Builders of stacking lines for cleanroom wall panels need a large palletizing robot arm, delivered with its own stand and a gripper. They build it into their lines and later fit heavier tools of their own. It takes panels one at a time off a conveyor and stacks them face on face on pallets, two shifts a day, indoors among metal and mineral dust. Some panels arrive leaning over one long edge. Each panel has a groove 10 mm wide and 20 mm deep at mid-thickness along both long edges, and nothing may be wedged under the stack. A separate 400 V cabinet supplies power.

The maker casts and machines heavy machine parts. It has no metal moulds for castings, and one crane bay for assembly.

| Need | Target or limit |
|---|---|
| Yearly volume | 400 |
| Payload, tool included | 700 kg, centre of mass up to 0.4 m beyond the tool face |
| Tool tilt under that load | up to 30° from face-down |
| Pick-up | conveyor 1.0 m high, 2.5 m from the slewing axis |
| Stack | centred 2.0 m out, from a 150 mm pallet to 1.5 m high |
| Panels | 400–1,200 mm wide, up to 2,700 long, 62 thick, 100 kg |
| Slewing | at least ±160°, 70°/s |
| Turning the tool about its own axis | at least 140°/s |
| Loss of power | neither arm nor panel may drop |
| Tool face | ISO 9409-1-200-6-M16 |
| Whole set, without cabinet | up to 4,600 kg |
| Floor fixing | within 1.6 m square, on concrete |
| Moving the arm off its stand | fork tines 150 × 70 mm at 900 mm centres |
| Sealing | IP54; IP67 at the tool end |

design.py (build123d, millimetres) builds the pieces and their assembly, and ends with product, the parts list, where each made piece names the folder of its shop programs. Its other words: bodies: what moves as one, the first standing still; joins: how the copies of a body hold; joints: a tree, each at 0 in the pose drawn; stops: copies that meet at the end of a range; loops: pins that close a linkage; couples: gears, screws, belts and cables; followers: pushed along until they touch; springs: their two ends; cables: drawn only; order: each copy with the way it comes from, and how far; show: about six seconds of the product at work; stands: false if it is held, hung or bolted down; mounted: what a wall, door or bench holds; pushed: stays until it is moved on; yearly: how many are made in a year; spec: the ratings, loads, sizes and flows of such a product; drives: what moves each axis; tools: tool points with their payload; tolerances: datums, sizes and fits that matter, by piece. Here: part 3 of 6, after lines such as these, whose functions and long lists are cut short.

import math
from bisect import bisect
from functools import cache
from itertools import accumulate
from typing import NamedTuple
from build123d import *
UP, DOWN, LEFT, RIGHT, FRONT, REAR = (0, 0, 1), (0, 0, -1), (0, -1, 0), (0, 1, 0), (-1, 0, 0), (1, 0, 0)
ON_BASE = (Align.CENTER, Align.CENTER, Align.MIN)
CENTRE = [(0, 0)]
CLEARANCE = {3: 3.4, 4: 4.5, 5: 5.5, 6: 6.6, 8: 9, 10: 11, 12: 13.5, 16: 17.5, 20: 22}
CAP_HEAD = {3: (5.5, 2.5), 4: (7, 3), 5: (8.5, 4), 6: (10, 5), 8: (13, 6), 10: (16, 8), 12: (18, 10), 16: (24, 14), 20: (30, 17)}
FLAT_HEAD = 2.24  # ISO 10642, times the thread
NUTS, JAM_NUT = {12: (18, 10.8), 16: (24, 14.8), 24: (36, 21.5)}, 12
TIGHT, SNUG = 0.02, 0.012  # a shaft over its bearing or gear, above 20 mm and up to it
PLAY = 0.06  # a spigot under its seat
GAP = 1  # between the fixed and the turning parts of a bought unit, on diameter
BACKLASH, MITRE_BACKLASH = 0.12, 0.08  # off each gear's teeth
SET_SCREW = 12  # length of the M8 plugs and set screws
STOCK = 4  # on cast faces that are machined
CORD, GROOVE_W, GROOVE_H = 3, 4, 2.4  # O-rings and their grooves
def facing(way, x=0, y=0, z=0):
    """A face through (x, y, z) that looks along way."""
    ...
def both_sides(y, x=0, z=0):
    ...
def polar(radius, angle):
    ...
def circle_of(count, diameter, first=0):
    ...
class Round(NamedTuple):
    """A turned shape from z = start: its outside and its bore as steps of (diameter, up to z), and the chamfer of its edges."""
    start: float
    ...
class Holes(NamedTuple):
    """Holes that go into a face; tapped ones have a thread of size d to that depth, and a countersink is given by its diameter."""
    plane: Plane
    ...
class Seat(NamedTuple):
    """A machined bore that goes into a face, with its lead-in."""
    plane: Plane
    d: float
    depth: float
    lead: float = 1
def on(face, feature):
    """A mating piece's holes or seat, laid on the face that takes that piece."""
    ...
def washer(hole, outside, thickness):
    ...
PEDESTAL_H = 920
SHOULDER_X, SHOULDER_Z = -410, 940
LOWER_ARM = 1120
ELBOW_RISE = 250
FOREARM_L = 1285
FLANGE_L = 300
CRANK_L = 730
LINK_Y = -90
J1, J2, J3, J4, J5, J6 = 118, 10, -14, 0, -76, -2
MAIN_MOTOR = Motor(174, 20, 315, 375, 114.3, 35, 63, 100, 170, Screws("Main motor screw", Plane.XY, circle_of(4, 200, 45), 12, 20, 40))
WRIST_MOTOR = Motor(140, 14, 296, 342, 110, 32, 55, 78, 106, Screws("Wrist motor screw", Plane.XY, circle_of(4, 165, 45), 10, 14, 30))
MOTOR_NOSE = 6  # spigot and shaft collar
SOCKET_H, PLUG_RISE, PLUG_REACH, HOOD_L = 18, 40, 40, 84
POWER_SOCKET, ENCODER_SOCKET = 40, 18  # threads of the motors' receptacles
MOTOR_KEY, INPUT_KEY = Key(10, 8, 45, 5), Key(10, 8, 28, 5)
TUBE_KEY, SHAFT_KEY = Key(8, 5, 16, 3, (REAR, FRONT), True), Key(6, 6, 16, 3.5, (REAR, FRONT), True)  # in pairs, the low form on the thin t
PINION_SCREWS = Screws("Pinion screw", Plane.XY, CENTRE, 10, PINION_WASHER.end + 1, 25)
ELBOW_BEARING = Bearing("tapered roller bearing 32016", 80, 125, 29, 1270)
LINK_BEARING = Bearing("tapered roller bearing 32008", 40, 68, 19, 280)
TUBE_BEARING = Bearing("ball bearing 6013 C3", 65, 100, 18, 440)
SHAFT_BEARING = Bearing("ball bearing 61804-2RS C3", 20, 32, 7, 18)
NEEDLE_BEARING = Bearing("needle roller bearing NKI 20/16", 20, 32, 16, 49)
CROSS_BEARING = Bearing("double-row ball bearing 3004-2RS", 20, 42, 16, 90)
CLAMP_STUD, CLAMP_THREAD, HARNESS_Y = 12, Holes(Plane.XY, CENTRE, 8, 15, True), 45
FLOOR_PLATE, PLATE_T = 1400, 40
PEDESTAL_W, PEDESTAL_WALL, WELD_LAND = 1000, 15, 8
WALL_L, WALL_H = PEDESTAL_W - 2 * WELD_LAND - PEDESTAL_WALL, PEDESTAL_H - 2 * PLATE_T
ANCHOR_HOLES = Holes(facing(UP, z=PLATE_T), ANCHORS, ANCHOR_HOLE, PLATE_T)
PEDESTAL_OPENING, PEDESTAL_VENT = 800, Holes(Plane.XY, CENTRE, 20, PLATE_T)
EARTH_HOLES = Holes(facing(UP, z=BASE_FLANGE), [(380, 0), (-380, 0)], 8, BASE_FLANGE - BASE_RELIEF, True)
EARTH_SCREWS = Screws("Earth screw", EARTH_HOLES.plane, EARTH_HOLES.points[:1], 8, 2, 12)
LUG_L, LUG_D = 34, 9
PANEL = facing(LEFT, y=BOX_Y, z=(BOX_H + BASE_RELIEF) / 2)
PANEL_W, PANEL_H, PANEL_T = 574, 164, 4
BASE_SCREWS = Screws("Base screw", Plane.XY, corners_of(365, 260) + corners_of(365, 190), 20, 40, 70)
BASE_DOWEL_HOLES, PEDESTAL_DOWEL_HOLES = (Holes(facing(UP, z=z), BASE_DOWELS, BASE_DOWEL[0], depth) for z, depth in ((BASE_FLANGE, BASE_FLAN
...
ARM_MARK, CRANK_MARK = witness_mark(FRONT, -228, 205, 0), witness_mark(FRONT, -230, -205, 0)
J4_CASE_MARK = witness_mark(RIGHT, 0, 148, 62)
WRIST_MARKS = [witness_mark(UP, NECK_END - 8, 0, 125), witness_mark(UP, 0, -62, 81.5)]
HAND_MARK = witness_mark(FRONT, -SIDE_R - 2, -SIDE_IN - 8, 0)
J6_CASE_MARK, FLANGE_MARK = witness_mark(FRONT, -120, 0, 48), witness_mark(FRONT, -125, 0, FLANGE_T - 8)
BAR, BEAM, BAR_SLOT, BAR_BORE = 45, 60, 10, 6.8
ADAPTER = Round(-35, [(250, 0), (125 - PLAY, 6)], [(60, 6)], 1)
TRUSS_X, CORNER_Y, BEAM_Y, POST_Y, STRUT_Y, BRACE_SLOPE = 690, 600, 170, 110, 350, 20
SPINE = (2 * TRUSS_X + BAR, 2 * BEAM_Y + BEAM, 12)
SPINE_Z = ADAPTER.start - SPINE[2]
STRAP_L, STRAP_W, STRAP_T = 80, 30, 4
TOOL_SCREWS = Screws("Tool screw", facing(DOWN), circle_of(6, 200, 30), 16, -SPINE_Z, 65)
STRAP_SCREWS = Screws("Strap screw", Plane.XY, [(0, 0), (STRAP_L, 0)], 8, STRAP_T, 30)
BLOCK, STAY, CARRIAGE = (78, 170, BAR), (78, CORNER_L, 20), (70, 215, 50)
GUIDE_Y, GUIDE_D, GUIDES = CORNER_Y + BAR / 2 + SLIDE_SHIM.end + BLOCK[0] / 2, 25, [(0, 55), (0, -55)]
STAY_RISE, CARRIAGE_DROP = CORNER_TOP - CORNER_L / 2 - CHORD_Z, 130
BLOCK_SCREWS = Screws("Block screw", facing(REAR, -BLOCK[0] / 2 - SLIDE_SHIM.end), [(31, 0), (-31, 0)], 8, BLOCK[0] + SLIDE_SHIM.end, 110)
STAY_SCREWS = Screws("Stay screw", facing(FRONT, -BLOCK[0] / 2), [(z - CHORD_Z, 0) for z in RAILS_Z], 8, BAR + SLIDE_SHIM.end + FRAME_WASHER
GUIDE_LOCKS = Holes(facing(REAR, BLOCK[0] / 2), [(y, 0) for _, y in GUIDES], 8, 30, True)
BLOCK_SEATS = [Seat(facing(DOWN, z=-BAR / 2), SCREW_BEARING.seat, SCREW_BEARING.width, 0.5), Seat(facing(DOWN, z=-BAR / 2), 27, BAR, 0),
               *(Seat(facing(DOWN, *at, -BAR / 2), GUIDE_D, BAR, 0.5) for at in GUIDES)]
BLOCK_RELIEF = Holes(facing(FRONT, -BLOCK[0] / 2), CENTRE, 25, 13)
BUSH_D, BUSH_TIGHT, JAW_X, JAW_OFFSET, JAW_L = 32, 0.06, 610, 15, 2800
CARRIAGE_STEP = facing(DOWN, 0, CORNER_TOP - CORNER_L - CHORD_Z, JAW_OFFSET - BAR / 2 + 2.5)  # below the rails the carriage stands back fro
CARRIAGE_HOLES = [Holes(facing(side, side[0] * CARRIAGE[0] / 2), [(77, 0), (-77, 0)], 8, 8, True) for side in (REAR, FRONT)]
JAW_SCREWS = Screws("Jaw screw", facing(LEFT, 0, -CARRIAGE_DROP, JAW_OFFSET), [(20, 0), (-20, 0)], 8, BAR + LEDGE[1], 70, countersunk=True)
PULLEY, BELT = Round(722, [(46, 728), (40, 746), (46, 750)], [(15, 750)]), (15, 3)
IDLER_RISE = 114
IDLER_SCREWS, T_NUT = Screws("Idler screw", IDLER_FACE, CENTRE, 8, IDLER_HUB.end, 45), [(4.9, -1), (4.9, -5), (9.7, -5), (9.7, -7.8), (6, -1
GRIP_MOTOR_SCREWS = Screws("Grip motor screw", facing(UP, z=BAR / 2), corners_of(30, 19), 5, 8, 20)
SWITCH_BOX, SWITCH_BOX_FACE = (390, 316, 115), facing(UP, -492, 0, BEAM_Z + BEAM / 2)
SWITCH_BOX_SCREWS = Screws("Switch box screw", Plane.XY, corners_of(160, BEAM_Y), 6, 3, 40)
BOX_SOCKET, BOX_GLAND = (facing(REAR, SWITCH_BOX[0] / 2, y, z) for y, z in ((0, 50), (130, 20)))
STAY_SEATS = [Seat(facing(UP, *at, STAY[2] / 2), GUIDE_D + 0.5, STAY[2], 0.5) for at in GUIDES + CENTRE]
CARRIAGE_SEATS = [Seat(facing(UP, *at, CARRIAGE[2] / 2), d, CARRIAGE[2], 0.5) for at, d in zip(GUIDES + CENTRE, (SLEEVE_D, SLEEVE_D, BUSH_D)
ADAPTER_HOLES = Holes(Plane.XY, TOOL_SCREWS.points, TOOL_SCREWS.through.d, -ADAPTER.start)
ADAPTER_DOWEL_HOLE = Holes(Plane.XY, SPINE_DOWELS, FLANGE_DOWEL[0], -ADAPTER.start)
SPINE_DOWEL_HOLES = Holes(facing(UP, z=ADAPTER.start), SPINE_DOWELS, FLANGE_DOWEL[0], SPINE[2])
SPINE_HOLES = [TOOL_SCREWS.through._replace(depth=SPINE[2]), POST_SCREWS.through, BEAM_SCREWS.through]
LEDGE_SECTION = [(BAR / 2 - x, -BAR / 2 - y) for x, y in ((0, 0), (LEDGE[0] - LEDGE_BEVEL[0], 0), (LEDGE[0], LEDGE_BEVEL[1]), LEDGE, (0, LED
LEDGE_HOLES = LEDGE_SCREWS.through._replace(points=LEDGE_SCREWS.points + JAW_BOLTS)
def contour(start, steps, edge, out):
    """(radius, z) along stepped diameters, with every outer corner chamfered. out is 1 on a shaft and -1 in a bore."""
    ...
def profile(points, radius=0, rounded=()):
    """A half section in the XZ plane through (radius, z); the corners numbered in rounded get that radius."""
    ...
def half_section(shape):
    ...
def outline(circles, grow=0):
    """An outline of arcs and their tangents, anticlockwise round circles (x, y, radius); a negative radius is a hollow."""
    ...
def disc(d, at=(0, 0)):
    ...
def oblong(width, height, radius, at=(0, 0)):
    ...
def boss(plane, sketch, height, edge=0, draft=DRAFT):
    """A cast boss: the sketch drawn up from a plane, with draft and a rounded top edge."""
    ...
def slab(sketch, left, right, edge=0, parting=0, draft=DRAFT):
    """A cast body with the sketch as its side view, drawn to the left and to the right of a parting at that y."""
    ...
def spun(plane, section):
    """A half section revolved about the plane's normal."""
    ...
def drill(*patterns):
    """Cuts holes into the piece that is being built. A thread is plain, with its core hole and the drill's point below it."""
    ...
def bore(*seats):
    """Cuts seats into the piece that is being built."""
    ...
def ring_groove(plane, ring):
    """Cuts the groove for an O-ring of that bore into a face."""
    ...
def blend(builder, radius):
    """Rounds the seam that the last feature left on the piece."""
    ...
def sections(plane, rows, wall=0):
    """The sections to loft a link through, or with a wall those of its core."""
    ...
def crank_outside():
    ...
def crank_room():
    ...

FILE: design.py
def make_crank():
    with BuildPart() as crank:
        add(crank_outside())
        add(crank_room(), mode=Mode.SUBTRACT)
        split(bisect_by=facing(FRONT, WEIGHT_X))
        bore(on(CRANK_HUB, HUB_SEAT), CRANK_BEARING_SEAT, PIN_RECESS, CAP_RECESS, on(CRANK_PIN_FACE, PIN_BORE))
        drill(on(CRANK_HUB, SHOULDER_CASE_SCREWS.tapped), on(CRANK_PIN_FACE, LINK_PIN_SCREWS.tapped), on(WEIGHT_AT, WEIGHT_SCREWS.tapped), *PAD_THREADS, *CRANK_HOLES, CRANK_MARK)
    return crank.part


def weight_plan():
    with BuildSketch() as plan:
        with Locations((0, -LINK_Y)):
            Rectangle(2 * WEIGHT_L, WEIGHT_W, align=(Align.MIN, Align.CENTER))
            add(Pos(WEIGHT_L - WEIGHT_CROWN, 0) * disc(2 * WEIGHT_CROWN), mode=Mode.INTERSECT)
        fillet([v for v in plan.vertices() if 1 < v.X < WEIGHT_L - 1], WEIGHT_CORNER)
    return plan.sketch


def make_counterweight():
    with BuildPart() as weight:
        extrude(Plane.YZ * oblong(WEIGHT_W, WEIGHT_H, WEIGHT_EDGE, (-LINK_Y, WEIGHT_H / 2)), WEIGHT_L + STOCK)
        extrude(weight_plan(), WEIGHT_H, mode=Mode.INTERSECT)
        extrude(LINK_STOP * Face.make_rect(FORK_GAP, 2 * WEIGHT_L), WEIGHT_H, mode=Mode.SUBTRACT)
        drill(WEIGHT_SINKS, LIFTING_HOLES[0], FIXTURE_HOLES[0])
        drill(WEIGHT_SCREWS.through, WEIGHT_HOLES, LIFTING_HOLES[1], FIXTURE_HOLES[1], on(LINK_STOP, BUFFER_THREAD))
    return weight.part


def link_outside():
    with BuildPart() as link:
        add(slab(oblong(LINK_BAR[0], LOWER_ARM, 20, (0, LOWER_ARM / 2)), LINK_BAR[1] / 2, LINK_BAR[1] / 2, 12, draft=3))
        add([slab(disc(LINK_EYE[0], (0, z)), LINK_EYE[1] / 2, LINK_EYE[1] / 2, draft=3) for z in (0, LOWER_ARM)])
        blend(link, 4)
    return link.part


def link_rooms():
    return [slab(disc(LINK_CORE, (0, z)), 60, 60) for z in (0, LOWER_ARM)]


def make_link():
    with BuildPart() as link:
        add(link_outside())
        add(link_rooms(), mode=Mode.SUBTRACT)
        bore(*LINK_SEATS)
        drill(LINK_HOLES)
    return link.part

def gear_room(wall=0):
    """The outline of the room for the three wrist gears and their pinions."""
    with BuildSketch() as sketch:
        Circle(117 + wall)
        with Locations(WRIST_MOTORS_AT):
            Circle(46 + wall)
        fillet([v for v in sketch.vertices() if abs(math.hypot(v.X, v.Y) - 117 - wall) < 0.01], 12)
    return sketch.sketch


def forearm_outside():
    with BuildPart() as forearm:
        loft(sections(Plane.XZ, FOREARM_ROWS))
        add(spun(NOSE_FACE, profile(NOSE, 20, [2])))
        add(slab(disc(ELBOW_BOSS), ELBOW_FACE, ELBOW_FACE))
        blend(forearm, 6)
        add(slab(outline(TAIL), FORK_W - 8, 8, 5, LINK_Y + FORK_W / 2 - 8))
        add(boss(GEAR_CASE, outline(WRIST_PLATE), GEAR_CASE_FLANGE, 6).mirror(GEAR_CASE))
        add([boss(facing(FRONT, 300, y, ELBOW_RISE), disc(134), 126, 50, 4) for y in (WRIST_CENTRES, -WRIST_CENTRES)])
        blend(forearm, 8)
        add([boss(facing(LEFT, y=20 - SIDE_PAD_Y), oblong(*size, radius, at), 20, 2, 6) for at, size, radius in SIDE_PADS])
        blend(forearm, 4)
        add([boss(TAIL_STOP.offset(-11), disc(STOP_BUFFER[0] + 6), 11, 0, 10), boss(TOOL_OUTLET.plane.offset(-8), disc(40), 8, 0, 10)])
        add([slab(oblong(46, 40, 8, (x, z - 20)), 50, 50, 4, draft=2) for x, z in TOP_PADS + [(TOP_PADS[0][0], NOSE_PAD_Z + 40)]])
    return forearm.part


def forearm_room():
    with BuildPart() as room:
        loft(sections(Plane.XZ, FOREARM_ROWS, FOREARM_WALL))
        extrude(facing(LEFT, y=LINK_Y) * outline(TAIL_ROOT), FORK_GAP / 2 + 4, both=True)
        extrude(BULKHEAD.offset(-30) * gear_room(14), 150, mode=Mode.SUBTRACT)
        extrude(GEAR_CASE_GREASE.plane * oblong(*GREASE_BRIDGE), -GEAR_CASE_GREASE.depth, mode=Mode.SUBTRACT)
        add([boss(Plane(side.origin, z_dir=-side.z_dir), disc(170), 72, 6) for side in ELBOW_SIDES], mode=Mode.SUBTRACT)
        extrude(NOSE_WALL * disc(2 * NOSE[1][0]), -FOREARM_WALL, mode=Mode.SUBTRACT)
        extrude(BULKHEAD * disc(BULKHEAD_BOSS[0]), -BULKHEAD_BOSS[1], mode=Mode.SUBTRACT)
        extrude(NOSE_WALL * disc(NOSE_SEAT.d - 3 * STOCK), 60)
        extrude(NOSE_WALL * disc(TUBE_CORE), -50)
        extrude(BULKHEAD * gear_room(), GEAR_CASE_X - BULKHEAD_X + 10)
        extrude(BULKHEAD * disc(TUBE_CORE), -50)
        add(slab(disc(ELBOW_CORE), ELBOW_FACE + 30, ELBOW_FACE + 30))
        extrude(ELBOW_WINDOW_AT * oblong(*ELBOW_WINDOW), 185)
        extrude(facing(REAR, 260, *FOREARM_PORT) * disc(FOREARM_PORT_D), 60)
    return room.part


def tail_fork():
    with BuildPart() as fork:
        extrude(facing(LEFT, y=LINK_Y) * outline(TAIL_FORK), FORK_GAP / 2, both=True)
    return fork.part


def tail_pocket():
    side = facing(LEFT, y=LINK_Y - FORK_W / 2)
    return boss(side, outline(TAIL_POCKET), 18, 3, 6).mirror(side)


def make_forearm():
    with BuildPart() as forearm:
        add(forearm_outside())
        add([tail_fork(), tail_pocket()], mode=Mode.SUBTRACT)
        add(forearm_room(), mode=Mode.SUBTRACT)
        extrude(TAIL_FLAT * oblong(400, 100, 5), 10, mode=Mode.SUBTRACT)
        bore(NOSE_SEAT, BULKHEAD_SEAT, *TUBE_SEAL_SEATS, on(TAIL_PIN_FACE, PIN_BORE), *(on(side, seat) for side in ELBOW_SIDES for seat in (ELBOW_SEAT, SPACER_SEAL_SEAT)))
        drill(on(NOSE_FACE, J4_CASE_SCREWS.tapped), on(GEAR_CASE, WRIST_PLATE_SCREWS.tapped), on(GEAR_CASE, DOWEL_HOLES),
              on(TAIL_PIN_FACE, LINK_PIN_SCREWS.tapped), SIDE_PAD_HOLES, ELBOW_ROW, *TOP_PAD_HOLES, *FOREARM_HOLES, TOOL_OUTLET, AIR_OUTLETS, BULKHEAD_HOLES, GEAR_CASE_GREASE,
              NOSE_WALL_HOLES, TAIL_THREAD, ELBOW_GREASE)
        drill(ELBOW_WAYS)
    return forearm.part


def wrist_body_outside():
    with BuildPart() as body:
        with BuildSketch():
            with BuildLine():
                left, right = BARREL_LEFT.origin.Y, BARREL_RIGHT.origin.Y
                ThreePointArc((-BARREL_END_R, left), (-BARREL_R, 0), (-BARREL_END_R, right))
                Polyline((-BARREL_END_R, right), (0, right), (0, left), (-BARREL_END_R, left))
            make_face()
        revolve(axis=Axis.Y)
        add(spun(facing(REAR), profile(NECK, 12, [2])))
        blend(body, 3)
    return body.part


def wrist_body_room():
    with BuildPart() as room:
        extrude(Plane.XZ * disc(BARREL_CORE), 110, both=True)
        extrude(Plane.YZ * disc(BEVEL_CORE), NECK_END)
        extrude(NECK_FACE.offset(STOCK - NECK_SEAT.depth) * disc(NECK_CORE), NECK_SEAT.depth + 46)
    return room.part


def make_wrist_body():
    with BuildPart() as body:
        add(wrist_body_outside())
        add(wrist_body_room(), mode=Mode.SUBTRACT)
        bore(NECK_SEAT, BEVEL_ROOM, *BARREL_SEATS)
        drill(NECK_SCREWS.through, on(BARREL_RIGHT, J5_CARRIER_SCREWS.tapped), *WRIST_GREASE, *WRIST_MARKS)
    return body.part


def side_case(radius):
    return outline([(0, 0, radius), (0, -GEAR_DROP, radius)])


def tilting_housing_outside():
    with BuildPart() as housing:
        add(boss(facing(LEFT, y=-SIDE_IN), side_case(SIDE_R + 2), SIDE_FACE - SIDE_IN))
        add(boss(facing(LEFT, y=RING_IN), outline(HAND_RING), RING_FACE - RING_IN - 5, 3).mirror(facing(LEFT, y=RING_IN)))
        add(boss(facing(RIGHT, y=RING_IN), disc(2 * RING_R + 2), RING_FACE - RING_IN))
        add(slab(outline(HAND_SOLE), HAND_SOLE_LEFT, RING_IN + 20, 6))
        add(boss(HAND_FOOT.offset(-12), disc(238), 12))
        extrude(HAND_FOOT * disc(FOOT_CLEARING), 40, mode=Mode.SUBTRACT)
        add(boss(facing(LEFT, y=-SIDE_FACE), side_case(76), SIDE_FACE - SIDE_FLOOR - 2, 4).mirror(COVER_FACE), mode=Mode.SUBTRACT)
    return housing.part


def tilting_housing_room():
    """The cored ways for the cross shafts, and the room for the bevel gears."""
    with BuildPart() as room:
        for z, end in ((0, -SIDE_IN + 5), (-GEAR_DROP, RING_IN - 8)):
            extrude(facing(LEFT, 0, end, z) * disc(CARTRIDGE_CORE), end + SIDE_FLOOR + 2)
        add(spun(HAND_FOOT, profile(FOOT_ROOM)))
    return room.part


def make_tilting_housing():
    with BuildPart() as housing:
        add(tilting_housing_outside())
        add(tilting_housing_room(), mode=Mode.SUBTRACT)
        split(bisect_by=RING_FLAT, keep=Keep.BOTTOM)
        bore(RING_SEAT, *CARTRIDGE_SPOTS, *CARTRIDGE_SEATS, FOOT_SEAT)
        drill(on(BARREL_RIGHT, J5_CASE_SCREWS.tapped), on(HAND_FOOT, J6_CASE_SCREWS.tapped), on(COVER_FACE, SIDE_COVER_SCREWS.tapped),
              *(on(face, CARTRIDGE_SCREWS.tapped) for face in CARTRIDGE_FACES), HAND_SIDE_HOLES, HAND_SOLE_HOLES, FOOT_GREASE, HAND_MARK)
    return housing.part


def dome_room():
    return boss(Plane.XY, disc(DOME_D - 2 * DOME_WALL), DOME_H - DOME_WALL, 24 - DOME_WALL, 3)


def dome_outside():
    with BuildPart() as dome:
        add(boss(Plane.XY, disc(2 * RING_R - 2), DOME_FLANGE, 2))
        add(boss(Plane.XY, disc(DOME_D), DOME_H, 24, 3))
        blend(dome, 4)
        add(dome_room(), mode=Mode.SUBTRACT)
    return dome.part


def make_dome():
    with BuildPart() as dome:
        add(dome_outside())
        drill(DOME_SCREWS.through)
    return dome.part


# ---------------------------------------------------------------- plates, tubes and milled pieces

def floor_plate_blank():
    with BuildSketch() as blank:
        RectangleRounded(FLOOR_PLATE, FLOOR_PLATE, 10)
        Circle(PEDESTAL_OPENING / 2, mode=Mode.SUBTRACT)
    return blank.sketch


def make_floor_plate():
    with BuildPart() as plate:
        extrude(floor_plate_blank(), PLATE_T)
        drill(ANCHOR_HOLES)
    return plate.part


def make_pedestal_wall():
    with BuildPart() as wall:
        Box(WALL_L, WALL_H, PEDESTAL_WALL, align=ON_BASE)
    return wall.part


def make_pedestal_top():
    with BuildPart() as plate:
        extrude(oblong(PEDESTAL_W, PEDESTAL_W, 8), -PLATE_T)
        drill(BASE_SCREWS.tapped, PEDESTAL_VENT, PEDESTAL_DOWEL_HOLES)
    return plate.part


def panel_blank():
    with BuildSketch() as blank:
        RectangleRounded(PANEL_W, PANEL_H, 6)
        for at, kind in zip(SOCKETS, CONNECTORS):
            with Locations(at):
                RectangleRounded(*kind.cutout, 2, mode=Mode.SUBTRACT)
        with Locations(BATTERY_AT):
            RectangleRounded(BATTERY_BOX[0] + 1, BATTERY_BOX[1] + 1, 4, mode=Mode.SUBTRACT)
        with Locations(PANEL_SCREWS.points):
            Circle(PANEL_SCREWS.through.d / 2, mode=Mode.SUBTRACT)
        with Locations(AIR_PORTS):
            Circle(CLEARANCE[16] / 2, mode=Mode.SUBTRACT)
    return blank.sketch


def make_connector_panel():
    with BuildPart() as panel:
        extrude(panel_blank(), PANEL_T)
        drill(*PANEL_THREADS)
    return panel.part


def make_fork_pocket():
    width, height, wall = FORK_TUBE
    with BuildPart() as tube:
        with BuildSketch(Plane.YZ):
            RectangleRounded(width, height, 2 * wall)
            RectangleRounded(width - 2 * wall, height - 2 * wall, wall, mode=Mode.SUBTRACT)
        extrude(amount=FORK_L / 2, both=True)
    return tube.part


def make_fork_bracket():
    width, height, thickness = FORK_BRACKET
    with BuildPart() as bracket:
        extrude(oblong(width, height, 8, (0, 26 - height / 2)), thickness)
        drill(FORK_SCREWS.through)
    return bracket.part


def make_stop_plate():
    length, width, thickness = STOP_PLATE
    with BuildPart() as plate:
        extrude(oblong(length, width, 8, (40 - length / 2, 0)), thickness)
        drill(STOP_PLATE_SCREWS._replace(plane=Plane.XY).through)
    return plate.part


def make_port_plate():
    with BuildPart() as plate:
        extrude(oblong(*PORT_PLATE[:2], 3), PORT_PLATE[2])
        drill(PORT_PLATE_SCREWS.through)
    return plate.part


def dog_slot(width):
    with BuildSketch() as slot:
        SlotArc(CenterArc((0, -DOG_FACE.origin.Y), DOG_RADIUS, -90 - DOG_SWING, 2 * DOG_SWING), width)
    return slot.sketch


def make_dog_guide():
    with BuildPart() as guide:
        extrude(oblong(*DOG_GUIDE[:2], 10), DOG_GUIDE[2])
        for width, height in DOG_SLOTS:
            extrude(dog_slot(width), height, dir=UP, mode=Mode.SUBTRACT)
        drill(DOG_SCREWS.through)
    return guide.part


def make_wrist_plate():
    with BuildPart() as plate:
        extrude(outline(WRIST_PLATE[:4] + LIFTING_EAR + WRIST_PLATE[5:]), WRIST_PLATE_T)
        bore(*WRIST_MOTOR_SEATS)
        drill(WRIST_PLATE_SCREWS.through, *WRIST_PLATE_HOLES)
    return plate.part


def make_side_cover():
    with BuildPart() as cover:
        with BuildSketch():
            SlotCenterToCenter(GEAR_DROP, 2 * SIDE_R, rotation=90)
        extrude(amount=SIDE_COVER_T)
        chamfer(cover.faces().sort_by(Axis.Z)[-1].edges(), SIDE_COVER_EDGE)
        drill(SIDE_COVER_SINKS)
        drill(SIDE_COVER_SCREWS.through, SIDE_GREASE)
    return cover.part


def make_can():
    with BuildPart() as can:
        with BuildSketch():
            Circle(CAN_D / 2)
            Circle(CAN_D / 2 - CAN_WALL, mode=Mode.SUBTRACT)
        extrude(amount=CAN_BOTTOM - CAN_TOP)
        drill(CAN_SCREWS.tapped)
    return can.part


def make_can_lid():
    with BuildPart() as lid:
        revolve(profile([(0, LID_PROFILE[0][1]), *LID_PROFILE, (0, CAN_LID)]), Axis.Z)
        drill(CAN_JACKS)
    return lid.part


def make_can_liner():
    outside = CAN_D - 2 * CAN_WALL
    with BuildPart() as liner:
        revolve(half_section(washer(outside - 2 * LINER_T, outside, LINER_L)), Axis.Z, LINER_WRAP)
    return liner.part


def make_can_lug():
    x, foot = LUG_W / 2, CAN_TOP + CAN_LID
    with BuildPart() as lug:
        extrude(outline([(x - 2, foot + 2, 2), (x - 20, LUG_TOP - 20, 20), (20 - x, LUG_TOP - 20, 20), (2 - x, foot + 2, 2)]), EYE_T / 2, both=True)
        bore(*EYE_SEATS, CIRCLIP_GROOVE)
    return lug.part


def make_rod_eye():
    x = EYE_W / 2
    with BuildPart() as eye:
        extrude(outline([(0, 0, x), (x - 22, EYE_NECK - 10, 10), (22 - x, EYE_NECK - 10, 10)]), EYE_T / 2, both=True)
        bore(*EYE_SEATS, CIRCLIP_GROOVE)
        drill(EYE_THREAD)
        drill(EYE_PIN_HOLE)
    return eye.part


def make_spring(spring, fitted):
    with BuildPart() as coil:
        revolve(half_section(washer(spring.outside - 2 * spring.wire, spring.outside, fitted)), Axis.Z)
    return coil.part


def make_backup_board():
    with BuildPart() as board:
        Box(*BOARD, align=ON_BASE)
        drill(BOARD_SCREWS.through._replace(d=3.2))
    return board.part


# ---------------------------------------------------------------- turned pieces and gears

def turned(shape, *holes):
    with BuildPart() as piece:
        revolve(half_section(shape), Axis.Z)
        for pattern in holes:
            drill(pattern)
    return piece.part


def key_faces(shaft, key, z):
    """The floors of the keyseats at one place of a shaft."""
    return [Plane((0, 0, z), x_dir=UP, z_dir=side).offset(shaft / 2 - key.sunk) for side in key.sides]


def make_key(key):
    with BuildPart() as piece:
        with BuildSketch():
            (Rectangle if key.square else SlotOverall)(key.length, key.width)
        extrude(amount=key.height)
    return piece.part


def keyed_shaft(shape, key, places, mode=Mode.SUBTRACT, holes=None):
    """A shaft with its keyseats; a bought one comes with its key in."""
    with BuildPart() as shaft:
        revolve(half_section(shape), Axis.Z)
        for z in places:
            d = next(round(d) for d, end in shape.outside if end > z)
            add([face * make_key(key if mode == Mode.ADD else key.seat) for face in key_faces(d, key, z)], mode=mode)
        if holes:
            drill(holes)
    return shaft.part


def keyway(shaft, key, start, end):
    for side in key.sides:
        extrude(Plane.XY.offset(start) * Pos(Vector(side) * key.reach(shaft) / 2) * Face.make_rect(key.reach(shaft), key.width + TIGHT), end - start, mode=Mode.SUBTRACT)


def keyed_hub(shape, key):
    (d, end), *_ = shape.inside
    with BuildPart() as hub:
        revolve(half_section(shape), Axis.Z)
        keyway(d, key, shape.start, end)
    return hub.part


def half_tooth(module, teeth, radius, backlash):
    """Half the angle that a 20 degree involute tooth spans at that radius."""
    involute = lambda angle: math.tan(angle) - angle
    pitch = module * teeth / 2
    pressure = math.acos(min(pitch * math.cos(math.radians(20)) / radius, 1))
    return math.degrees((math.pi * module / 2 - backlash) / (2 * pitch) + involute(math.radians(20)) - involute(pressure))


def tooth_outline(gear):
    pitch, step = gear.module * gear.teeth / 2, 360 / gear.teeth
    root, tip = pitch - 1.25 * gear.module, pitch + gear.module + 0.1
    radii, edges = [root + (tip - root) * k / 4 for k in range(5)], []
    for k in range(gear.teeth):
        rising, falling, following = ([polar(r, step * n + side * half_tooth(gear.module, gear.teeth, r, BACKLASH)) for r in radii]
                                      for n, side in ((k, -1), (k, 1), (k + 1, -1)))
        edges += [Edge.make_three_point_arc(*flank[n:n + 3]) for flank in (rising, falling) for n in (0, 2)]
        edges += [Edge.make_line(rising[-1], falling[-1]), Edge.make_line(falling[0], following[0])]
    return Face(Wire(edges))


def make_spur(gear):
    with BuildPart() as wheel:
        revolve(half_section(gear.blank), Axis.Z)
        extrude(tooth_outline(gear), gear.hub[1], UP, mode=Mode.INTERSECT)
        keyway(gear.bore[0][0], gear.key, 0, gear.hub[1])
    return wheel.part


def on_cone(gear, rise, share=1, across=0):
    """A point of a mitre gear: rise above the pitch cone, across the tooth, and its share of the cone distance."""
    pitch = gear.module * gear.teeth / 2
    return Vector(pitch + rise / math.sqrt(2), across, pitch - rise / math.sqrt(2)) * share


def toe(gear):
    return 1 - gear.width / on_cone(gear, 0).length


def mitre_flank(gear):
    """(rise, across) from the round root to past the tip, on one flank of a tooth gap at the heel."""
    teeth = gear.teeth * math.sqrt(2)
    pitch = gear.module * teeth / 2
    radii = [pitch + gear.module * (-0.7 + 0.31 * k) for k in range(7)]
    points = [polar(r, 180 / teeth - half_tooth(gear.module, teeth, r, MITRE_BACKLASH)) for r in radii]
    return [(x - pitch, y) for x, y in points]


def mitre_blank(gear):
    """Outside and bore of the turned blank, as (radius, z) from the front."""
    root, tip = -1.5 * gear.module, gear.module
    cone = [(p.X, p.Z) for p in (on_cone(gear, root, toe(gear)), on_cone(gear, tip, toe(gear)), on_cone(gear, tip), on_cone(gear, root))]
    hub = contour(cone[-1][1], gear.hub, 0.5, 1)
    return cone + [(gear.hub[0][0] / 2, cone[-1][1])] + hub[2:], contour(cone[0][1], [(gear.bore, gear.hub[-1][1])], 0.5, -1)


def make_mitre(gear):
    outside, inside = mitre_blank(gear)
    flank, ends = mitre_flank(gear), []
    for share in (toe(gear) - 0.05, 1.05):
        a, b = ([on_cone(gear, rise, share, side * across) for rise, across in flank] for side in (1, -1))
        root = Edge.make_three_point_arc(b[0], on_cone(gear, flank[0][0] - flank[0][1], share), a[0])
        ends.append(Face(Wire([Edge.make_spline(a), Edge.make_line(a[-1], b[-1]), Edge.make_spline(b), root])))
    with BuildPart() as wheel:
        revolve(profile(outside + inside[::-1]), Axis.Z)
        gap = loft(ends, ruled=True, mode=Mode.PRIVATE)
        with PolarLocations(0, gear.teeth, 180 / gear.teeth):
            add(gap, mode=Mode.SUBTRACT)
        keyway(gear.bore, gear.key, 0, gear.hub[-1][1])
    return wheel.part


def make_cable_pipe():
    return turned(PIPE, PIPE_SCREWS.through)


def make_elbow_pin():
    return turned(ELBOW_PIN, *ELBOW_PIN_ENDS)


def make_elbow_sleeve():
    return turned(ELBOW_SLEEVE, ELBOW_PIN_SINKS, ELBOW_PIN_SCREWS.through)


def make_anchor_pin():
    return turned(ANCHOR_PIN, ANCHOR_PIN_SINKS, ANCHOR_PIN_SCREWS.through, on(facing(UP, z=ANCHOR_PIN.end), PIVOT_CAP_SCREWS.tapped))


def make_bearing_cartridge():
    with BuildPart() as cartridge:
        revolve(half_section(CARTRIDGE), Axis.Z)
        groove = washer(CARTRIDGE_GROOVE, CARTRIDGE_SEATS[0].d, GROOVE_W)
        add(spun(facing(UP, z=CARTRIDGE_RING_Z - GROOVE_W / 2), half_section(groove)), mode=Mode.SUBTRACT)
        drill(CARTRIDGE_SCREWS.through)
    return cartridge.part


def make_link_pin():
    return turned(LINK_PIN, LINK_PIN_SINKS, LINK_PIN_SCREWS.through, LINK_CAP_SCREWS.tapped)

def make_can_end():
    return turned(CAN_END, CAN_SCREWS.through, CAN_GREASE)


def make_rod():
    with BuildPart() as rod:
        revolve(half_section(ROD), Axis.Z)
        with Locations(both_sides(ROD_FLATS / 2, z=ROD_FLAT_L / 2)):
            Box(ROD_D, ROD_FLAT_L, ROD_D, align=ON_BASE, mode=Mode.SUBTRACT)
        drill(ROD_PIN_HOLE)
    return rod.part


def dowel_slot():
    with BuildSketch() as slot:
        with Locations(CARRIER_DOWEL_AT):
            SlotOverall(*DOWEL_SLOT)
    return slot.sketch


def make_tool_flange():
    with BuildPart() as flange:
        add(turned(TOOL_FLANGE, FLANGE_SINKS, FLANGE_SCREWS.through, TOOL_SCREWS.tapped, FLANGE_DOWEL_HOLE, FLANGE_MARK))
        extrude(dowel_slot(), FLANGE_T, mode=Mode.SUBTRACT)
    return flange.part


def make_adapter():
    return turned(ADAPTER, ADAPTER_HOLES, ADAPTER_DOWEL_HOLE)


# ---------------------------------------------------------------- gripper frame

def bar_section(size):
    """Outline and corner voids of the extrusion, which has a T-slot in each side."""
    half, lip, core, wide = size / 2, size / 2 - 5, size / 2 - 13, 10
    slot = [(BAR_SLOT / 2, half), (BAR_SLOT / 2, lip), (wide, lip), (wide, lip - 3), (BAR_SLOT / 2, core)]
    side = [(half - 2, half), *slot, *((-x, y) for x, y in slot[::-1]), (2 - half, half)]
    void = [(half - 3, half - 3), (wide + 3, half - 3), (wide + 3, wide + 3), (half - 3, wide + 3)]
    quarter = lambda points, k: [((x, y), (-y, x), (-x, -y), (y, -x))[k] for x, y in points]
    return [p for k in range(4) for p in quarter(side, k)], [quarter(void, k) for k in range(4)]


def make_bar(bar):
    rim, voids = bar_section(bar.size)
    with BuildPart() as piece:
        with BuildSketch(Plane.XY.offset(bar.start - bar.size)):
            Polygon(*rim, align=None)
            Circle(BAR_BORE / 2, mode=Mode.SUBTRACT)
            for void in voids:
                Polygon(*void, align=None, mode=Mode.SUBTRACT)
        extrude(amount=bar.end - bar.start + 2 * bar.size)
        for z, mitre, keep in zip((bar.start, bar.end), bar.mitres, (Keep.TOP, Keep.BOTTOM)):
            split(bisect_by=Plane(Pos(0, 0, z) * Rot(0, -mitre, 0)), keep=keep)
        for pattern in bar.holes:
            drill(pattern)
    return piece.part


def make_spine_plate():
    with BuildPart() as plate:
        extrude(Plane.XY.offset(SPINE_Z) * oblong(*SPINE[:2], 3), SPINE[2])
        drill(*SPINE_HOLES, SPINE_DOWEL_HOLES)
    return plate.part


def make_strap():
    with BuildPart() as strap:
        extrude(outline([(x, y, STRAP_W / 2) for x, y in STRAP_SCREWS.points]), STRAP_T)
        drill(STRAP_SCREWS.through)
    return strap.part


def make_ledge():
    with BuildPart() as ledge:
        with BuildSketch():
            Polygon(*LEDGE_SECTION, align=None)
        extrude(amount=JAW_L / 2, both=True)
        drill(LEDGE_HOLES)
    return ledge.part


def make_end_block():
    with BuildPart() as block:
        extrude(oblong(*BLOCK[:2], 4), BLOCK[2] / 2, both=True)
        bore(*BLOCK_SEATS)
        drill(BLOCK_SCREWS.through, GUIDE_LOCKS, BLOCK_RELIEF, GRIP_MOTOR_SCREWS.tapped)
    return block.part


def make_stay():
    with BuildPart() as stay:
        extrude(oblong(*STAY[:2], 4, (0, STAY_RISE)), STAY[2] / 2, both=True)
        bore(*STAY_SEATS)
        drill(STAY_SCREWS.tapped)
    return stay.part


def make_carriage():
    with BuildPart() as carriage:
        extrude(oblong(*CARRIAGE[:2], 4, (0, CARRIAGE[1] / 2 - CARRIAGE_DROP)), CARRIAGE[2] / 2, both=True)
        with Locations(CARRIAGE_STEP):
            Box(*CARRIAGE, align=(Align.CENTER, Align.MIN, Align.MIN), mode=Mode.SUBTRACT)
        bore(*CARRIAGE_SEATS)
        drill(JAW_SCREWS.tapped, *CARRIAGE_HOLES)
    return carriage.part


# ---------------------------------------------------------------- bought parts

@cache
def cap_screw(size, length):
    head, socket = CAP_HEAD[size]
    with BuildPart() as screw:
        revolve(profile([(0, -length), (size / 2 - 0.5, -length), (size / 2, 0.5 - length), (size / 2, 0), (head / 2, 0),
                         (head / 2, 0.9 * size), (head / 2 - 0.1 * size, size), (0, size)]), Axis.Z)
        with BuildSketch(Plane.XY.offset(size)):
            RegularPolygon(socket / 2, 6, major_radius=False)
        extrude(amount=-0.55 * size, mode=Mode.SUBTRACT)
    return screw.part


@cache
def countersunk_screw(size, length):
    rim = FLAT_HEAD * size / 2
    with BuildPart() as screw:
        revolve(profile([(0, -length), (size / 2 - 0.5, -length), (size / 2, 0.5 - length), (size / 2, size / 2 - rim), (rim, 0), (0, 0)]), Axis.Z)
        with BuildSketch():
            RegularPolygon((CAP_HEAD[size][1] - 1) / 2, 6, major_radius=False)
        extrude(amount=-0.4 * size, mode=Mode.SUBTRACT)
    return screw.part


def screws(kind, *frames):
    return each((countersunk_screw if kind.countersunk else cap_screw)(kind.size, kind.length), kind.places(*frames))


def under_heads(shape, places):
    return each(turned(shape), [place * lift(-shape.end) for place in places])


def make_set_screw(size=8, length=SET_SCREW):
    with BuildPart() as screw:
        revolve(half_section(Round(-length, [(size, 0)])), Axis.Z)
        with BuildSketch():
            RegularPolygon(size / 4, 6, major_radius=False)
        extrude(amount=-3 * size / 8, mode=Mode.SUBTRACT)
    return screw.part


def make_nut(size, thin=False):
    flats, height = NUTS[size]
    with BuildPart() as nut:
        with BuildSketch():
            RegularPolygon(flats / 2, 6, major_radius=False)
            Circle(size / 2, mode=Mode.SUBTRACT)
        extrude(amount=JAM_NUT if thin else height)
    return nut.part


def make_elbow_nut():
    with BuildPart() as nut:
        revolve(half_section(ELBOW_NUT), Axis.Z)
        with PolarLocations(ELBOW_NUT.outside[0][0] / 2, 4, 45):
            Box(7, 8, ELBOW_NUT.end, align=ON_BASE, mode=Mode.SUBTRACT)
    return nut.part


def make_anchor():
    with BuildPart() as anchor:
        revolve(half_section(Round(0, [(20, PLATE_T), (40, PLATE_T + 4), (20, PLATE_T + 48)], edge=1)), Axis.Z)
        with BuildSketch(Plane.XY.offset(PLATE_T + 4)):
            RegularPolygon(15, 6, major_radius=False)
        extrude(amount=18)
    return anchor.part


def make_eyebolt():
    with BuildPart() as bolt:
        revolve(half_section(Round(-36, [(24, 0), (50, 16)], edge=1)), Axis.Z)
        with Locations((0, 0, 48)):
            Torus(35, 10, rotation=(90, 0, 0))
    return bolt.part


def make_dowel(d, length):
    return turned(Round(0, [(d, length)], edge=d / 10))


@cache
def make_o_ring(ring):
    with BuildPart() as piece:
        Torus((ring + CORD) / 2, CORD / 2)
    return piece.part


def make_seal(shaft, outside, width):
    r, rim, skin = (shaft - PLAY - TIGHT) / 2, (outside + 2 * TIGHT) / 2, min(2, (outside - shaft) / 7.5)
    with BuildPart() as seal:
        revolve(profile([(r + skin / 4, 0), (rim, 0), (rim, -width), (rim - skin, -width), (rim - skin, -skin),
                         (r + 1.5 * skin, -skin), (r + 1.25 * skin, 1 - width), (r, 1 - width), (r, 2 - width)]), Axis.Z)
    return seal.part


def make_circlip():
    with BuildPart() as ring:
        revolve(half_section(CIRCLIP), Axis.Z)
        Box(50, 12, 10, align=(Align.MIN, Align.CENTER, Align.CENTER), mode=Mode.SUBTRACT)
    return ring.part


def make_grommet(hole, depth, bundle):
    return turned(Round(-depth, [(hole, 0), (hole + 12, GROMMET_LIP)], [(bundle, GROMMET_LIP)], 1))


def make_cheek_grommet():
    (width, height, radius), (depth, bundle) = CHEEK_PORT, CHEEK_GROMMET
    with BuildPart() as grommet:
        extrude(oblong(*CHEEK_PORT), -depth)
        extrude(oblong(width + 2 * GROMMET_LIP, height + 2 * GROMMET_LIP, radius), GROMMET_LIP)
        bore(Seat(facing(UP, z=GROMMET_LIP), bundle, depth + GROMMET_LIP))
    return grommet.part


def make_clamp(hole, stem):
    """A lined ring with two ears on a stand-off; the leads run along x."""
    with BuildPart() as clamp:
        revolve(half_section(Round(-CLAMP_STUD, [(8, 0), (16, stem - hole / 2 - 1)])), Axis.Z)
        with BuildSketch(facing(REAR, z=stem)):
            Circle(hole / 2 + 6)
            Rectangle(hole + 36, 8)
            Circle(hole / 2, mode=Mode.SUBTRACT)
        extrude(amount=10, both=True)
    return clamp.part


def make_buffer(d, height):
    return turned(Round(-14, [(10, 0), (d, height)], edge=3))


def rolling_row(bearing, play=0):
    """The section through a bearing's balls or rollers."""
    depth = (bearing.outside - bearing.bore) / 2
    with BuildSketch() as row:
        with Locations(((bearing.bore + depth) / 2, bearing.width / 2)):
            if "roller" in bearing.name:
                Rectangle(0.45 * depth + play, 0.6 * bearing.width + play, rotation=10 * ("tapered" in bearing.name))
            else:
                Circle(0.28 * depth + play / 2)
    return Plane.XZ * row.sketch


@cache
def make_inner_ring(bearing):
    with BuildPart() as ring:
        revolve(half_section(Round(0, [((2 * bearing.bore + bearing.outside) / 3, bearing.width)], [(bearing.bore, bearing.width)], 0.3)), Axis.Z)
        revolve(rolling_row(bearing), Axis.Z)
    return ring.part


@cache
def make_outer_ring(bearing):
    with BuildPart() as ring:
        revolve(half_section(Round(0, [(bearing.outside, bearing.width)], [((bearing.bore + 2 * bearing.outside) / 3, bearing.width)], 0.3)), Axis.Z)
        revolve(rolling_row(bearing, 0.2), Axis.Z, mode=Mode.SUBTRACT)
    return ring.part


def power_socket(motor):
    return facing(LEFT, 13, -motor.square / 2, motor.body - 35)


def encoder_socket(motor):
    return facing(LEFT, -12, -motor.square / 2, motor.body + 18)


def make_stator(motor):
    """Flange, laminated body with its winding, and rear housing."""
    brake = motor.body - 70
    with BuildPart() as stator:
        extrude(oblong(motor.square, motor.square, 12), motor.flange)
        with BuildSketch():
            RegularPolygon(motor.square / 2, 8, major_radius=False, rotation=22.5)
        extrude(amount=motor.body)
        with BuildSketch(Plane.XY.offset(60), Plane.XY.offset(brake - 15)):
            Rectangle(motor.square + 2, motor.square + 2)
            RegularPolygon(motor.square / 2 - 1, 8, major_radius=False, rotation=22.5, mode=Mode.SUBTRACT)
        extrude(amount=2, mode=Mode.SUBTRACT)
        revolve(half_section(Round(-MOTOR_NOSE, [(motor.spigot - PLAY, 1)], [(motor.shaft + 30, 1)])), Axis.Z)
        add(power_socket(motor) * turned(Round(-5, [(POWER_SOCKET, SOCKET_H)])))
        journal = motor.shaft + 10 + 0.2
        revolve(half_section(Round(-MOTOR_NOSE, [(journal, 35), (motor.square - 30, 55), (motor.rotor + GAP, brake - 40), (motor.square - 30, brake - 20),
                                                 (journal, brake), (motor.square - 24, motor.body - 10), (22, motor.body)], edge=0)), Axis.Z, mode=Mode.SUBTRACT)
        ring_groove(facing(DOWN), motor_ring(motor))
        drill(motor.screws.through)
    return stator.part


def motor_ring(motor):
    return round(motor.spigot) + 6


def shaft_end(motor):
    return facing(DOWN, z=-motor.shaft_length)


def make_rotor(motor):
    brake = motor.body - 70
    shape = Round(-motor.shaft_length, [(motor.shaft + TIGHT, -MOTOR_NOSE), (motor.shaft + 10, 35.2), (motor.shaft + 20, 55), (motor.rotor, brake - 40),
                                        (motor.shaft + 20, brake - 20.2), (motor.shaft + 10, brake + 36), (motor.square - 50, brake + 42), (20, motor.body + 20)])
    return keyed_shaft(shape, MOTOR_KEY, [-(motor.shaft_length + MOTOR_NOSE) / 2], Mode.ADD, on(shaft_end(motor), PINION_SCREWS.tapped))


def make_brake(motor):
    """Coil, armature and pressure plate round the rotor's friction disc."""
    z = motor.body - 70
    return turned(Round(z, [(motor.square - 30, z + 50)], [(motor.shaft + 16, z + 35.7), (motor.square - 48, z + 42.3), (motor.shaft + 16, z + 50)]))


def make_encoder(motor):
    return turned(Round(motor.body, [(80, motor.body + 30)], [(20.4, motor.body + 21), (0, motor.body + 30)]))


def make_motor_cap(motor):
    height = motor.length - motor.body - 10
    with BuildPart() as cap:
        with BuildSketch(Plane.XY.offset(motor.body)) as rim:
            RegularPolygon(motor.cap / 2, 8, major_radius=False, rotation=22.5)
            fillet(rim.vertices(), 20)
        extrude(amount=height)
        fillet(cap.faces().sort_by(Axis.Z)[-1].edges(), 6)
        add(boss(facing(UP, z=motor.body + height), disc(motor.cap / 2), 10, 3, 5))
        with Locations([(x, y, motor.body + height) for x, y in circle_of(4, motor.cap - 24, 45)]):
            add(cap_screw(4, 3))
        extrude(Plane.XY.offset(motor.body) * disc(motor.cap - 14), height - 4, mode=Mode.SUBTRACT)
        add(encoder_socket(motor) * turned(Round((motor.cap - motor.square) / 2 - 4, [(ENCODER_SOCKET, SOCKET_H)])))
    return cap.part


def make_elbow_plug(thread):
    """A keyed plug with its coupling nut; the lead leaves toward -y."""
    with BuildPart() as plug:
        revolve(half_section(Round(4, [(thread + 7, 24), (thread, PLUG_RISE + thread / 2)], [(thread, SOCKET_H), (0, PLUG_RISE + thread / 2)], 1)), Axis.Z)
        add(facing(LEFT, z=PLUG_RISE) * turned(Round(0, [(thread - 4, PLUG_REACH)], edge=1)))
    return plug.part


def reducer_part(shape, face, ring, *holes):
    with BuildPart() as part:
        add(turned(shape, *holes))
        ring_groove(face, ring)
    return part.part


def make_j1_carrier():
    return reducer_part(J1_CARRIER, facing(DOWN), BASE_RING, J1_CARRIER_SCREWS.sunk(20), J1_CARRIER_SCREWS.through)


def make_j1_case():
    return reducer_part(J1_CASE, J1_CASE_SCREWS.plane, J1_RING, J1_CASE_SCREWS.tapped, J1_DRAIN, J1_CASE_MARK)


def make_shoulder_carrier():
    return reducer_part(SHOULDER_CARRIER, Plane.XY, CARRIER_RING, SHOULDER_CARRIER_SCREWS.tapped)


def make_shoulder_case():
    return reducer_part(SHOULDER_CASE, facing(DOWN, z=CASE_FACE), CASE_RING, on(facing(UP, z=CASE_FACE), SHOULDER_CASE_SCREWS.through))


def make_j4_case():
    return reducer_part(J4_CASE, facing(DOWN), WRIST_RING, J4_CASE_SCREWS.sunk(12), J4_CASE_SCREWS.through, *J4_GREASE, J4_CASE_MARK)


def make_j4_input():
    with BuildPart() as sleeve:
        revolve(half_section(J4_INPUT), Axis.Z)
        keyway(TUBE_BEARING.bore, TUBE_KEY, J4_INPUT.start, 2)
    return sleeve.part


def make_j4_carrier():
    return reducer_part(J4_CARRIER, J4_OUTPUT_THREADS.plane, NECK_RING, J4_OUTPUT_THREADS)


def make_j5_carrier():
    return reducer_part(J5_CARRIER, facing(DOWN), BARREL_RING, J5_CARRIER_SCREWS.sunk(J5_CARRIER.end - J5_CARRIER_SCREWS.grip), J5_CARRIER_SCREWS.through)


def make_j5_case():
    with BuildPart() as case:
        add(reducer_part(J5_CASE, -J5_CASE_SCREWS.plane, WRIST_RING, J5_CASE_SCREWS.sunk(11), J5_CASE_SCREWS.through, on(DOME_FACE, DOME_SCREWS.tapped)))
        ring_groove(DOME_FACE, DOME_RING)
    return case.part


def make_j6_case():
    return reducer_part(J6_CASE, facing(DOWN), J6_RING, J6_CASE_SCREWS.sunk(11), J6_CASE_SCREWS.through, J6_DRAIN, J6_CASE_MARK)


def keyed_insert(kind):
    with BuildSketch() as insert:
        RectangleRounded(32, kind.span - 20, 2)
        with Locations((16, 20)):
            Rectangle(6, 5, mode=Mode.SUBTRACT)
    return insert.sketch


def make_panel_socket(kind):
    with BuildPart() as socket:
        extrude(oblong(43, kind.span + 10, 4), SOCKET_SCREWS.grip)
        extrude(oblong(42, kind.span - 10, 4), 28)
        extrude(oblong(kind.cutout[0] - 1, kind.cutout[1] - 1, 2), -16)
        extrude(Plane.XY.offset(28) * keyed_insert(kind), -14, mode=Mode.SUBTRACT)
        drill(SOCKET_SCREWS.through._replace(points=kind.points))
    return socket.part


def make_panel_plug(kind):
    with BuildPart() as plug:
        extrude(keyed_insert(kind), -12)
        add(boss(Plane.XY, oblong(50, kind.span - 6, 10), 56, 10, 3))
        revolve(half_section(Round(50, [(32, HOOD_L)], edge=2)), Axis.Z)
    return plug.part


def make_earth_lug():
    with BuildPart() as lug:
        extrude(oblong(28, 16, 7, (6, 0)), EARTH_SCREWS.grip)
        extrude(facing(FRONT, LUG_L, 0, LUG_D / 2 + 0.5) * disc(LUG_D), LUG_L / 2)
        drill(Holes(facing(UP, z=EARTH_SCREWS.grip), CENTRE, 8.4, EARTH_SCREWS.grip))
    return lug.part


def make_air_port():
    with BuildPart() as port:
        revolve(half_section(Round(-AIR_THREAD, [(16, 22)], [(9, 22)])), Axis.Z)
        with BuildSketch():
            RegularPolygon(13, 6, major_radius=False)
            Circle(5, mode=Mode.SUBTRACT)
        extrude(amount=10)
    return port.part


def make_battery_box():
    width, height, depth = BATTERY_BOX
    with BuildPart() as box:
        extrude(oblong(width + 30, height + 12, 6), 4)
        extrude(oblong(width, height, 4), -depth)
        with Locations([(x, y, BOARD_FACE.origin.Z) for x, y in BOARD_SCREWS.points]):
            Cylinder(3.5, 9, align=ON_BASE)
        drill(Holes(facing(UP, z=4), CELLS, CELL[0] + 0.5, CELL[1]), BATTERY_SCREWS.through, on(BOARD_FACE, BOARD_SCREWS.tapped))
    return box.part


def make_battery_lid():
    with BuildPart() as lid:
        extrude(Plane.XY.offset(4) * oblong(BATTERY_BOX[0] + 30, BATTERY_BOX[1] + 12, 6), 4)
        drill(BATTERY_SCREWS.through)
    return lid.part


def make_belt():
    wheels = [(x, y, PULLEY.outside[1][0] / 2) for x, y in ((-GUIDE_Y, 0), (POST_Y, -IDLER_RISE), (GUIDE_Y, 0))]
    with BuildPart() as belt:
        with BuildSketch():
            add(outline(wheels, BELT[1]))
            add(outline(wheels), mode=Mode.SUBTRACT)
        extrude(amount=BELT[0] / 2, both=True)
    return belt.part


def make_t_nut():
    with BuildPart() as nut:
        extrude(profile(T_NUT + [(-x, z) for x, z in T_NUT[::-1]]), 11, both=True)
        drill(IDLER_SCREWS._replace(plane=Plane.XY).tapped)
    return nut.part


def make_grip_motor():
    face = GRIP_MOTOR_SCREWS.plane
    with BuildPart() as motor:
        extrude(face * oblong(72, 58, 5), GRIP_MOTOR_SCREWS.grip)
        add(face * turned(Round(0, [(56, 150)], edge=2)))
        add(spun(face, half_section(Round(0, [(25.2, 9.9), (32.2, 45)], edge=0))), mode=Mode.SUBTRACT)
        drill(GRIP_MOTOR_SCREWS.through)
    return motor.part


def make_switch_box():
    length, width, height = SWITCH_BOX
    with BuildPart() as box:
        Box(length, width, height, align=ON_BASE)
        fillet(box.edges().filter_by(Axis.Z), 6)
        with BuildSketch(Plane.XY.offset(height - 20)):
            Rectangle(length + 2, width + 2)
            RectangleRounded(length - 4, width - 4, 4, mode=Mode.SUBTRACT)
        extrude(amount=2, mode=Mode.SUBTRACT)
        with Locations([(x, -width / 2 + 4, height) for x in (-140, 140)]):
            Box(60, 20, 16)
        with Locations(facing(LEFT, -60, -width / 2, 55)):
            Box(50, 50, 8, align=ON_BASE)
            Box(42, 10, 26, rotation=(0, 0, -45), align=ON_BASE)
        with Locations([(0.96 * x, 0.96 * y) for x, y in SWITCH_BOX_SCREWS.points]):
            Box(36, 34, SWITCH_BOX_SCREWS.grip, align=ON_BASE)
        add([face * turned(Round(-1, [(TOOL_THREAD, SOCKET_H)])) for face in (BOX_SOCKET, BOX_GLAND)])
        drill(SWITCH_BOX_SCREWS.through)
    return box.part


# ---------------------------------------------------------------- where the links stand

FLOOR = Rot(0, 0, 90 - J1)
BASE = Pos(0, 0, PEDESTAL_H) * FLOOR
TURRET = Pos(0, 0, PEDESTAL_H)
SHOULDER = TURRET * Pos(SHOULDER_X, 0, SHOULDER_Z)
ARM = SHOULDER * Rot(0, -J2, 0)
CRANK = SHOULDER * Rot(0, J3, 0)
LINK = CRANK * Pos(CRANK_L, LINK_Y, 0) * Rot(0, -J3 - J2, 0)
FOREARM = ARM * Pos(0, 0, LOWER_ARM) * Rot(0, J2 + J3, 0)
WRIST = FOREARM * Pos(-FOREARM_L, 0, ELBOW_RISE) * Rot(J4, 0, 0)
HAND = WRIST * Rot(0, 90 + J5, 0)
TOOL = HAND * Pos(0, 0, -FLANGE_L) * Rot(0, 0, J6)

OVER, ABOUT = Rot(180, 0, 0), Rot(0, 0, 180)


def lift(z):
    return Pos(0, 0, z)


def mouths(frame, *patterns, sunk=0):
    return [frame * holes.plane.location * Pos(x, y, -sunk) for holes in patterns for x, y in holes.points]


def on_floor(frame, seat):
    """Where a seal stands with its back on a seat's floor and its lip toward the mouth."""
    return frame * seat.plane.offset(-seat.depth).location * OVER


IN_GROOVE = lift(GROOVE_H / 2)
ROTOR = Rot(0, 0, 180 / J1_PINION.teeth)
ON_ROTOR = ROTOR * lift(-MOTOR_NOSE) * OVER

PANEL_FRONT = BASE * PANEL.offset(PANEL_T).location
SOCKET_PLACES = [PANEL_FRONT * Pos(*at) for at in SOCKETS]
BATTERY, EARTH = PANEL_FRONT * Pos(*BATTERY_AT), mouths(BASE, EARTH_HOLES)[0]
J1_FIXED, J1_TURNING = BASE * J1_FACE.location, TURRET * J1_FACE.location
SHOULDERS = [TURRET * face.location for face in CHEEKS]  # J3 on the left, J2 on the right
HUBS = [CRANK * CRANK_HUB.location, ARM * ARM_HUB.location]
MAIN_MOTORS = [TURRET * J1_MOTOR_FACE.location * ABOUT, SHOULDERS[0] * SHOULDER_MOTOR_FACE.location, SHOULDERS[1] * SHOULDER_MOTOR_FACE.location * ABOUT]
WRIST_MOTORS = [FOREARM * GEAR_CASE.location * face.location * Rot(0, 0, turn) for face, turn in zip(WRIST_MOTOR_FACES, (90, 0, 0))]
MOTORS = [(place, MAIN_MOTOR) for place in MAIN_MOTORS] + [(place, WRIST_MOTOR) for place in WRIST_MOTORS]
ROTOR_ENDS = [place * shaft_end(motor).location for place, motor in MOTORS]
POWER_PLUGS = [place * power_socket(motor).location for place, motor in MOTORS]
ENCODER_PLUGS = [place * encoder_socket(motor).location for place, motor in MOTORS]

FORK_PLACES = [TURRET * face.location * Rot(0, 0, 180 * (face.z_dir.Y > 0)) for face in FORK_PADS]
STOPS = [TURRET * J2_STOP.location, TURRET * J3_STOP.location, CRANK * WEIGHT_AT.location * LINK_STOP.location, FOREARM * TAIL_STOP.location]
ELBOW, ELBOW_SLEEVES = ARM * facing(LEFT, z=LOWER_ARM).location, [ARM * ear.location for ear in EARS]
ELBOW_BEARINGS = [FOREARM * side.offset(ELBOW_BEARING.width - ELBOW_SEAT.depth).location * OVER for side in ELBOW_SIDES]
LINK_PINS = [CRANK * CRANK_PIN_FACE.location, FOREARM * TAIL_PIN_FACE.location]
LINK_BEARINGS = [LINK * seat.plane.offset(LINK_BEARING.width - seat.depth).location * OVER for seat in LINK_SEATS]
ANCHOR_PINS = [side * seat.plane.location for side, seat in zip(SHOULDERS, ANCHOR_SEATS)]
PIVOT_ENDS = [sleeve * lift(ELBOW_PIN.end - EAR_FACE) for sleeve in ELBOW_SLEEVES] + [pin * lift(ANCHOR_PIN.end) for pin in ANCHOR_PINS]
PIVOTS = [end * lift(1) for end in PIVOT_ENDS]  # the bearing stands proud of its pin, so that the cap clamps it

BALANCER_SPAN = FOREARM.position - (SHOULDER * lift(ANCHOR_RISE)).position
BALANCERS = [Pos(FOREARM.position) * Pos(0, side * BALANCER_Y, 0) * Rot(0, math.degrees(math.atan2(BALANCER_SPAN.X, BALANCER_SPAN.Z)), 0) * Rot(0, 0, 90 + 90 * side)
             for side in (-1, 1)]
CAN_ENDS = [place * CAN_FACE.location for place in BALANCERS]
ROD_Z = EYE_NECK - BALANCER_SPAN.length
PISTON_Z = ROD_Z + ROD_L - PISTON.start
SPRING_Z = CAN_BOTTOM + OUTER_SEAT
SPRING_L = PISTON_Z - SPRING_Z
INNER_SPRING_L = SPRING_L - 2 * SEAT_STEP
JACKS = [mouth for place in BALANCERS for mouth in mouths(place * lift(CAN_TOP), CAN_JACKS)]

NOSE_AT, SHAFTS = FOREARM * NOSE_FACE.location, WRIST * facing(REAR).location
J5_FIXED, J5_TURNING, FOOT = WRIST * BARREL_RIGHT.location, HAND * BARREL_RIGHT.location, HAND * HAND_FOOT.location
CROSS_TURN = 180 / SIDE_GEAR.teeth - 90 - J5
CROSS_SHAFTS = [WRIST * facing(LEFT).location, HAND * facing(LEFT, z=-GEAR_DROP).location * Rot(0, 0, CROSS_TURN)]
CARTRIDGES = [HAND * face.location for face in CARTRIDGE_FACES]
CROSS_BEARINGS = [place * lift(z) for place in CARTRIDGES for z in (CARTRIDGE.start, CARTRIDGE.end - CROSS_BEARING.width)]
SHAFT_BEARINGS = [SHAFTS * lift(J5_TUBE.start + NEEDLE_BEARING.width), SHAFTS * lift(J5_TUBE.end) * OVER]
J4_SEALS = [on_floor(FOREARM, seat) for seat in TUBE_SEAL_SEATS]
J5_SEALS = [SHAFTS * lift(J4_TUBE.start) * OVER, NOSE_AT * lift(J4_CARRIER.end)]
J6_SEALS = [bearing * lift(SHAFT_BEARING.width + 1 + J6_SEAL[2]) for bearing in SHAFT_BEARINGS]
GEAR_BEARING_AT, TILT_BEARING_AT = SHAFTS * lift(GEAR_BEARING_Z), WRIST * BARREL_LEFT.offset(-TILT_SEAL[2]).location * OVER
J6_TURN = Rot(0, 0, 180 - CROSS_TURN)
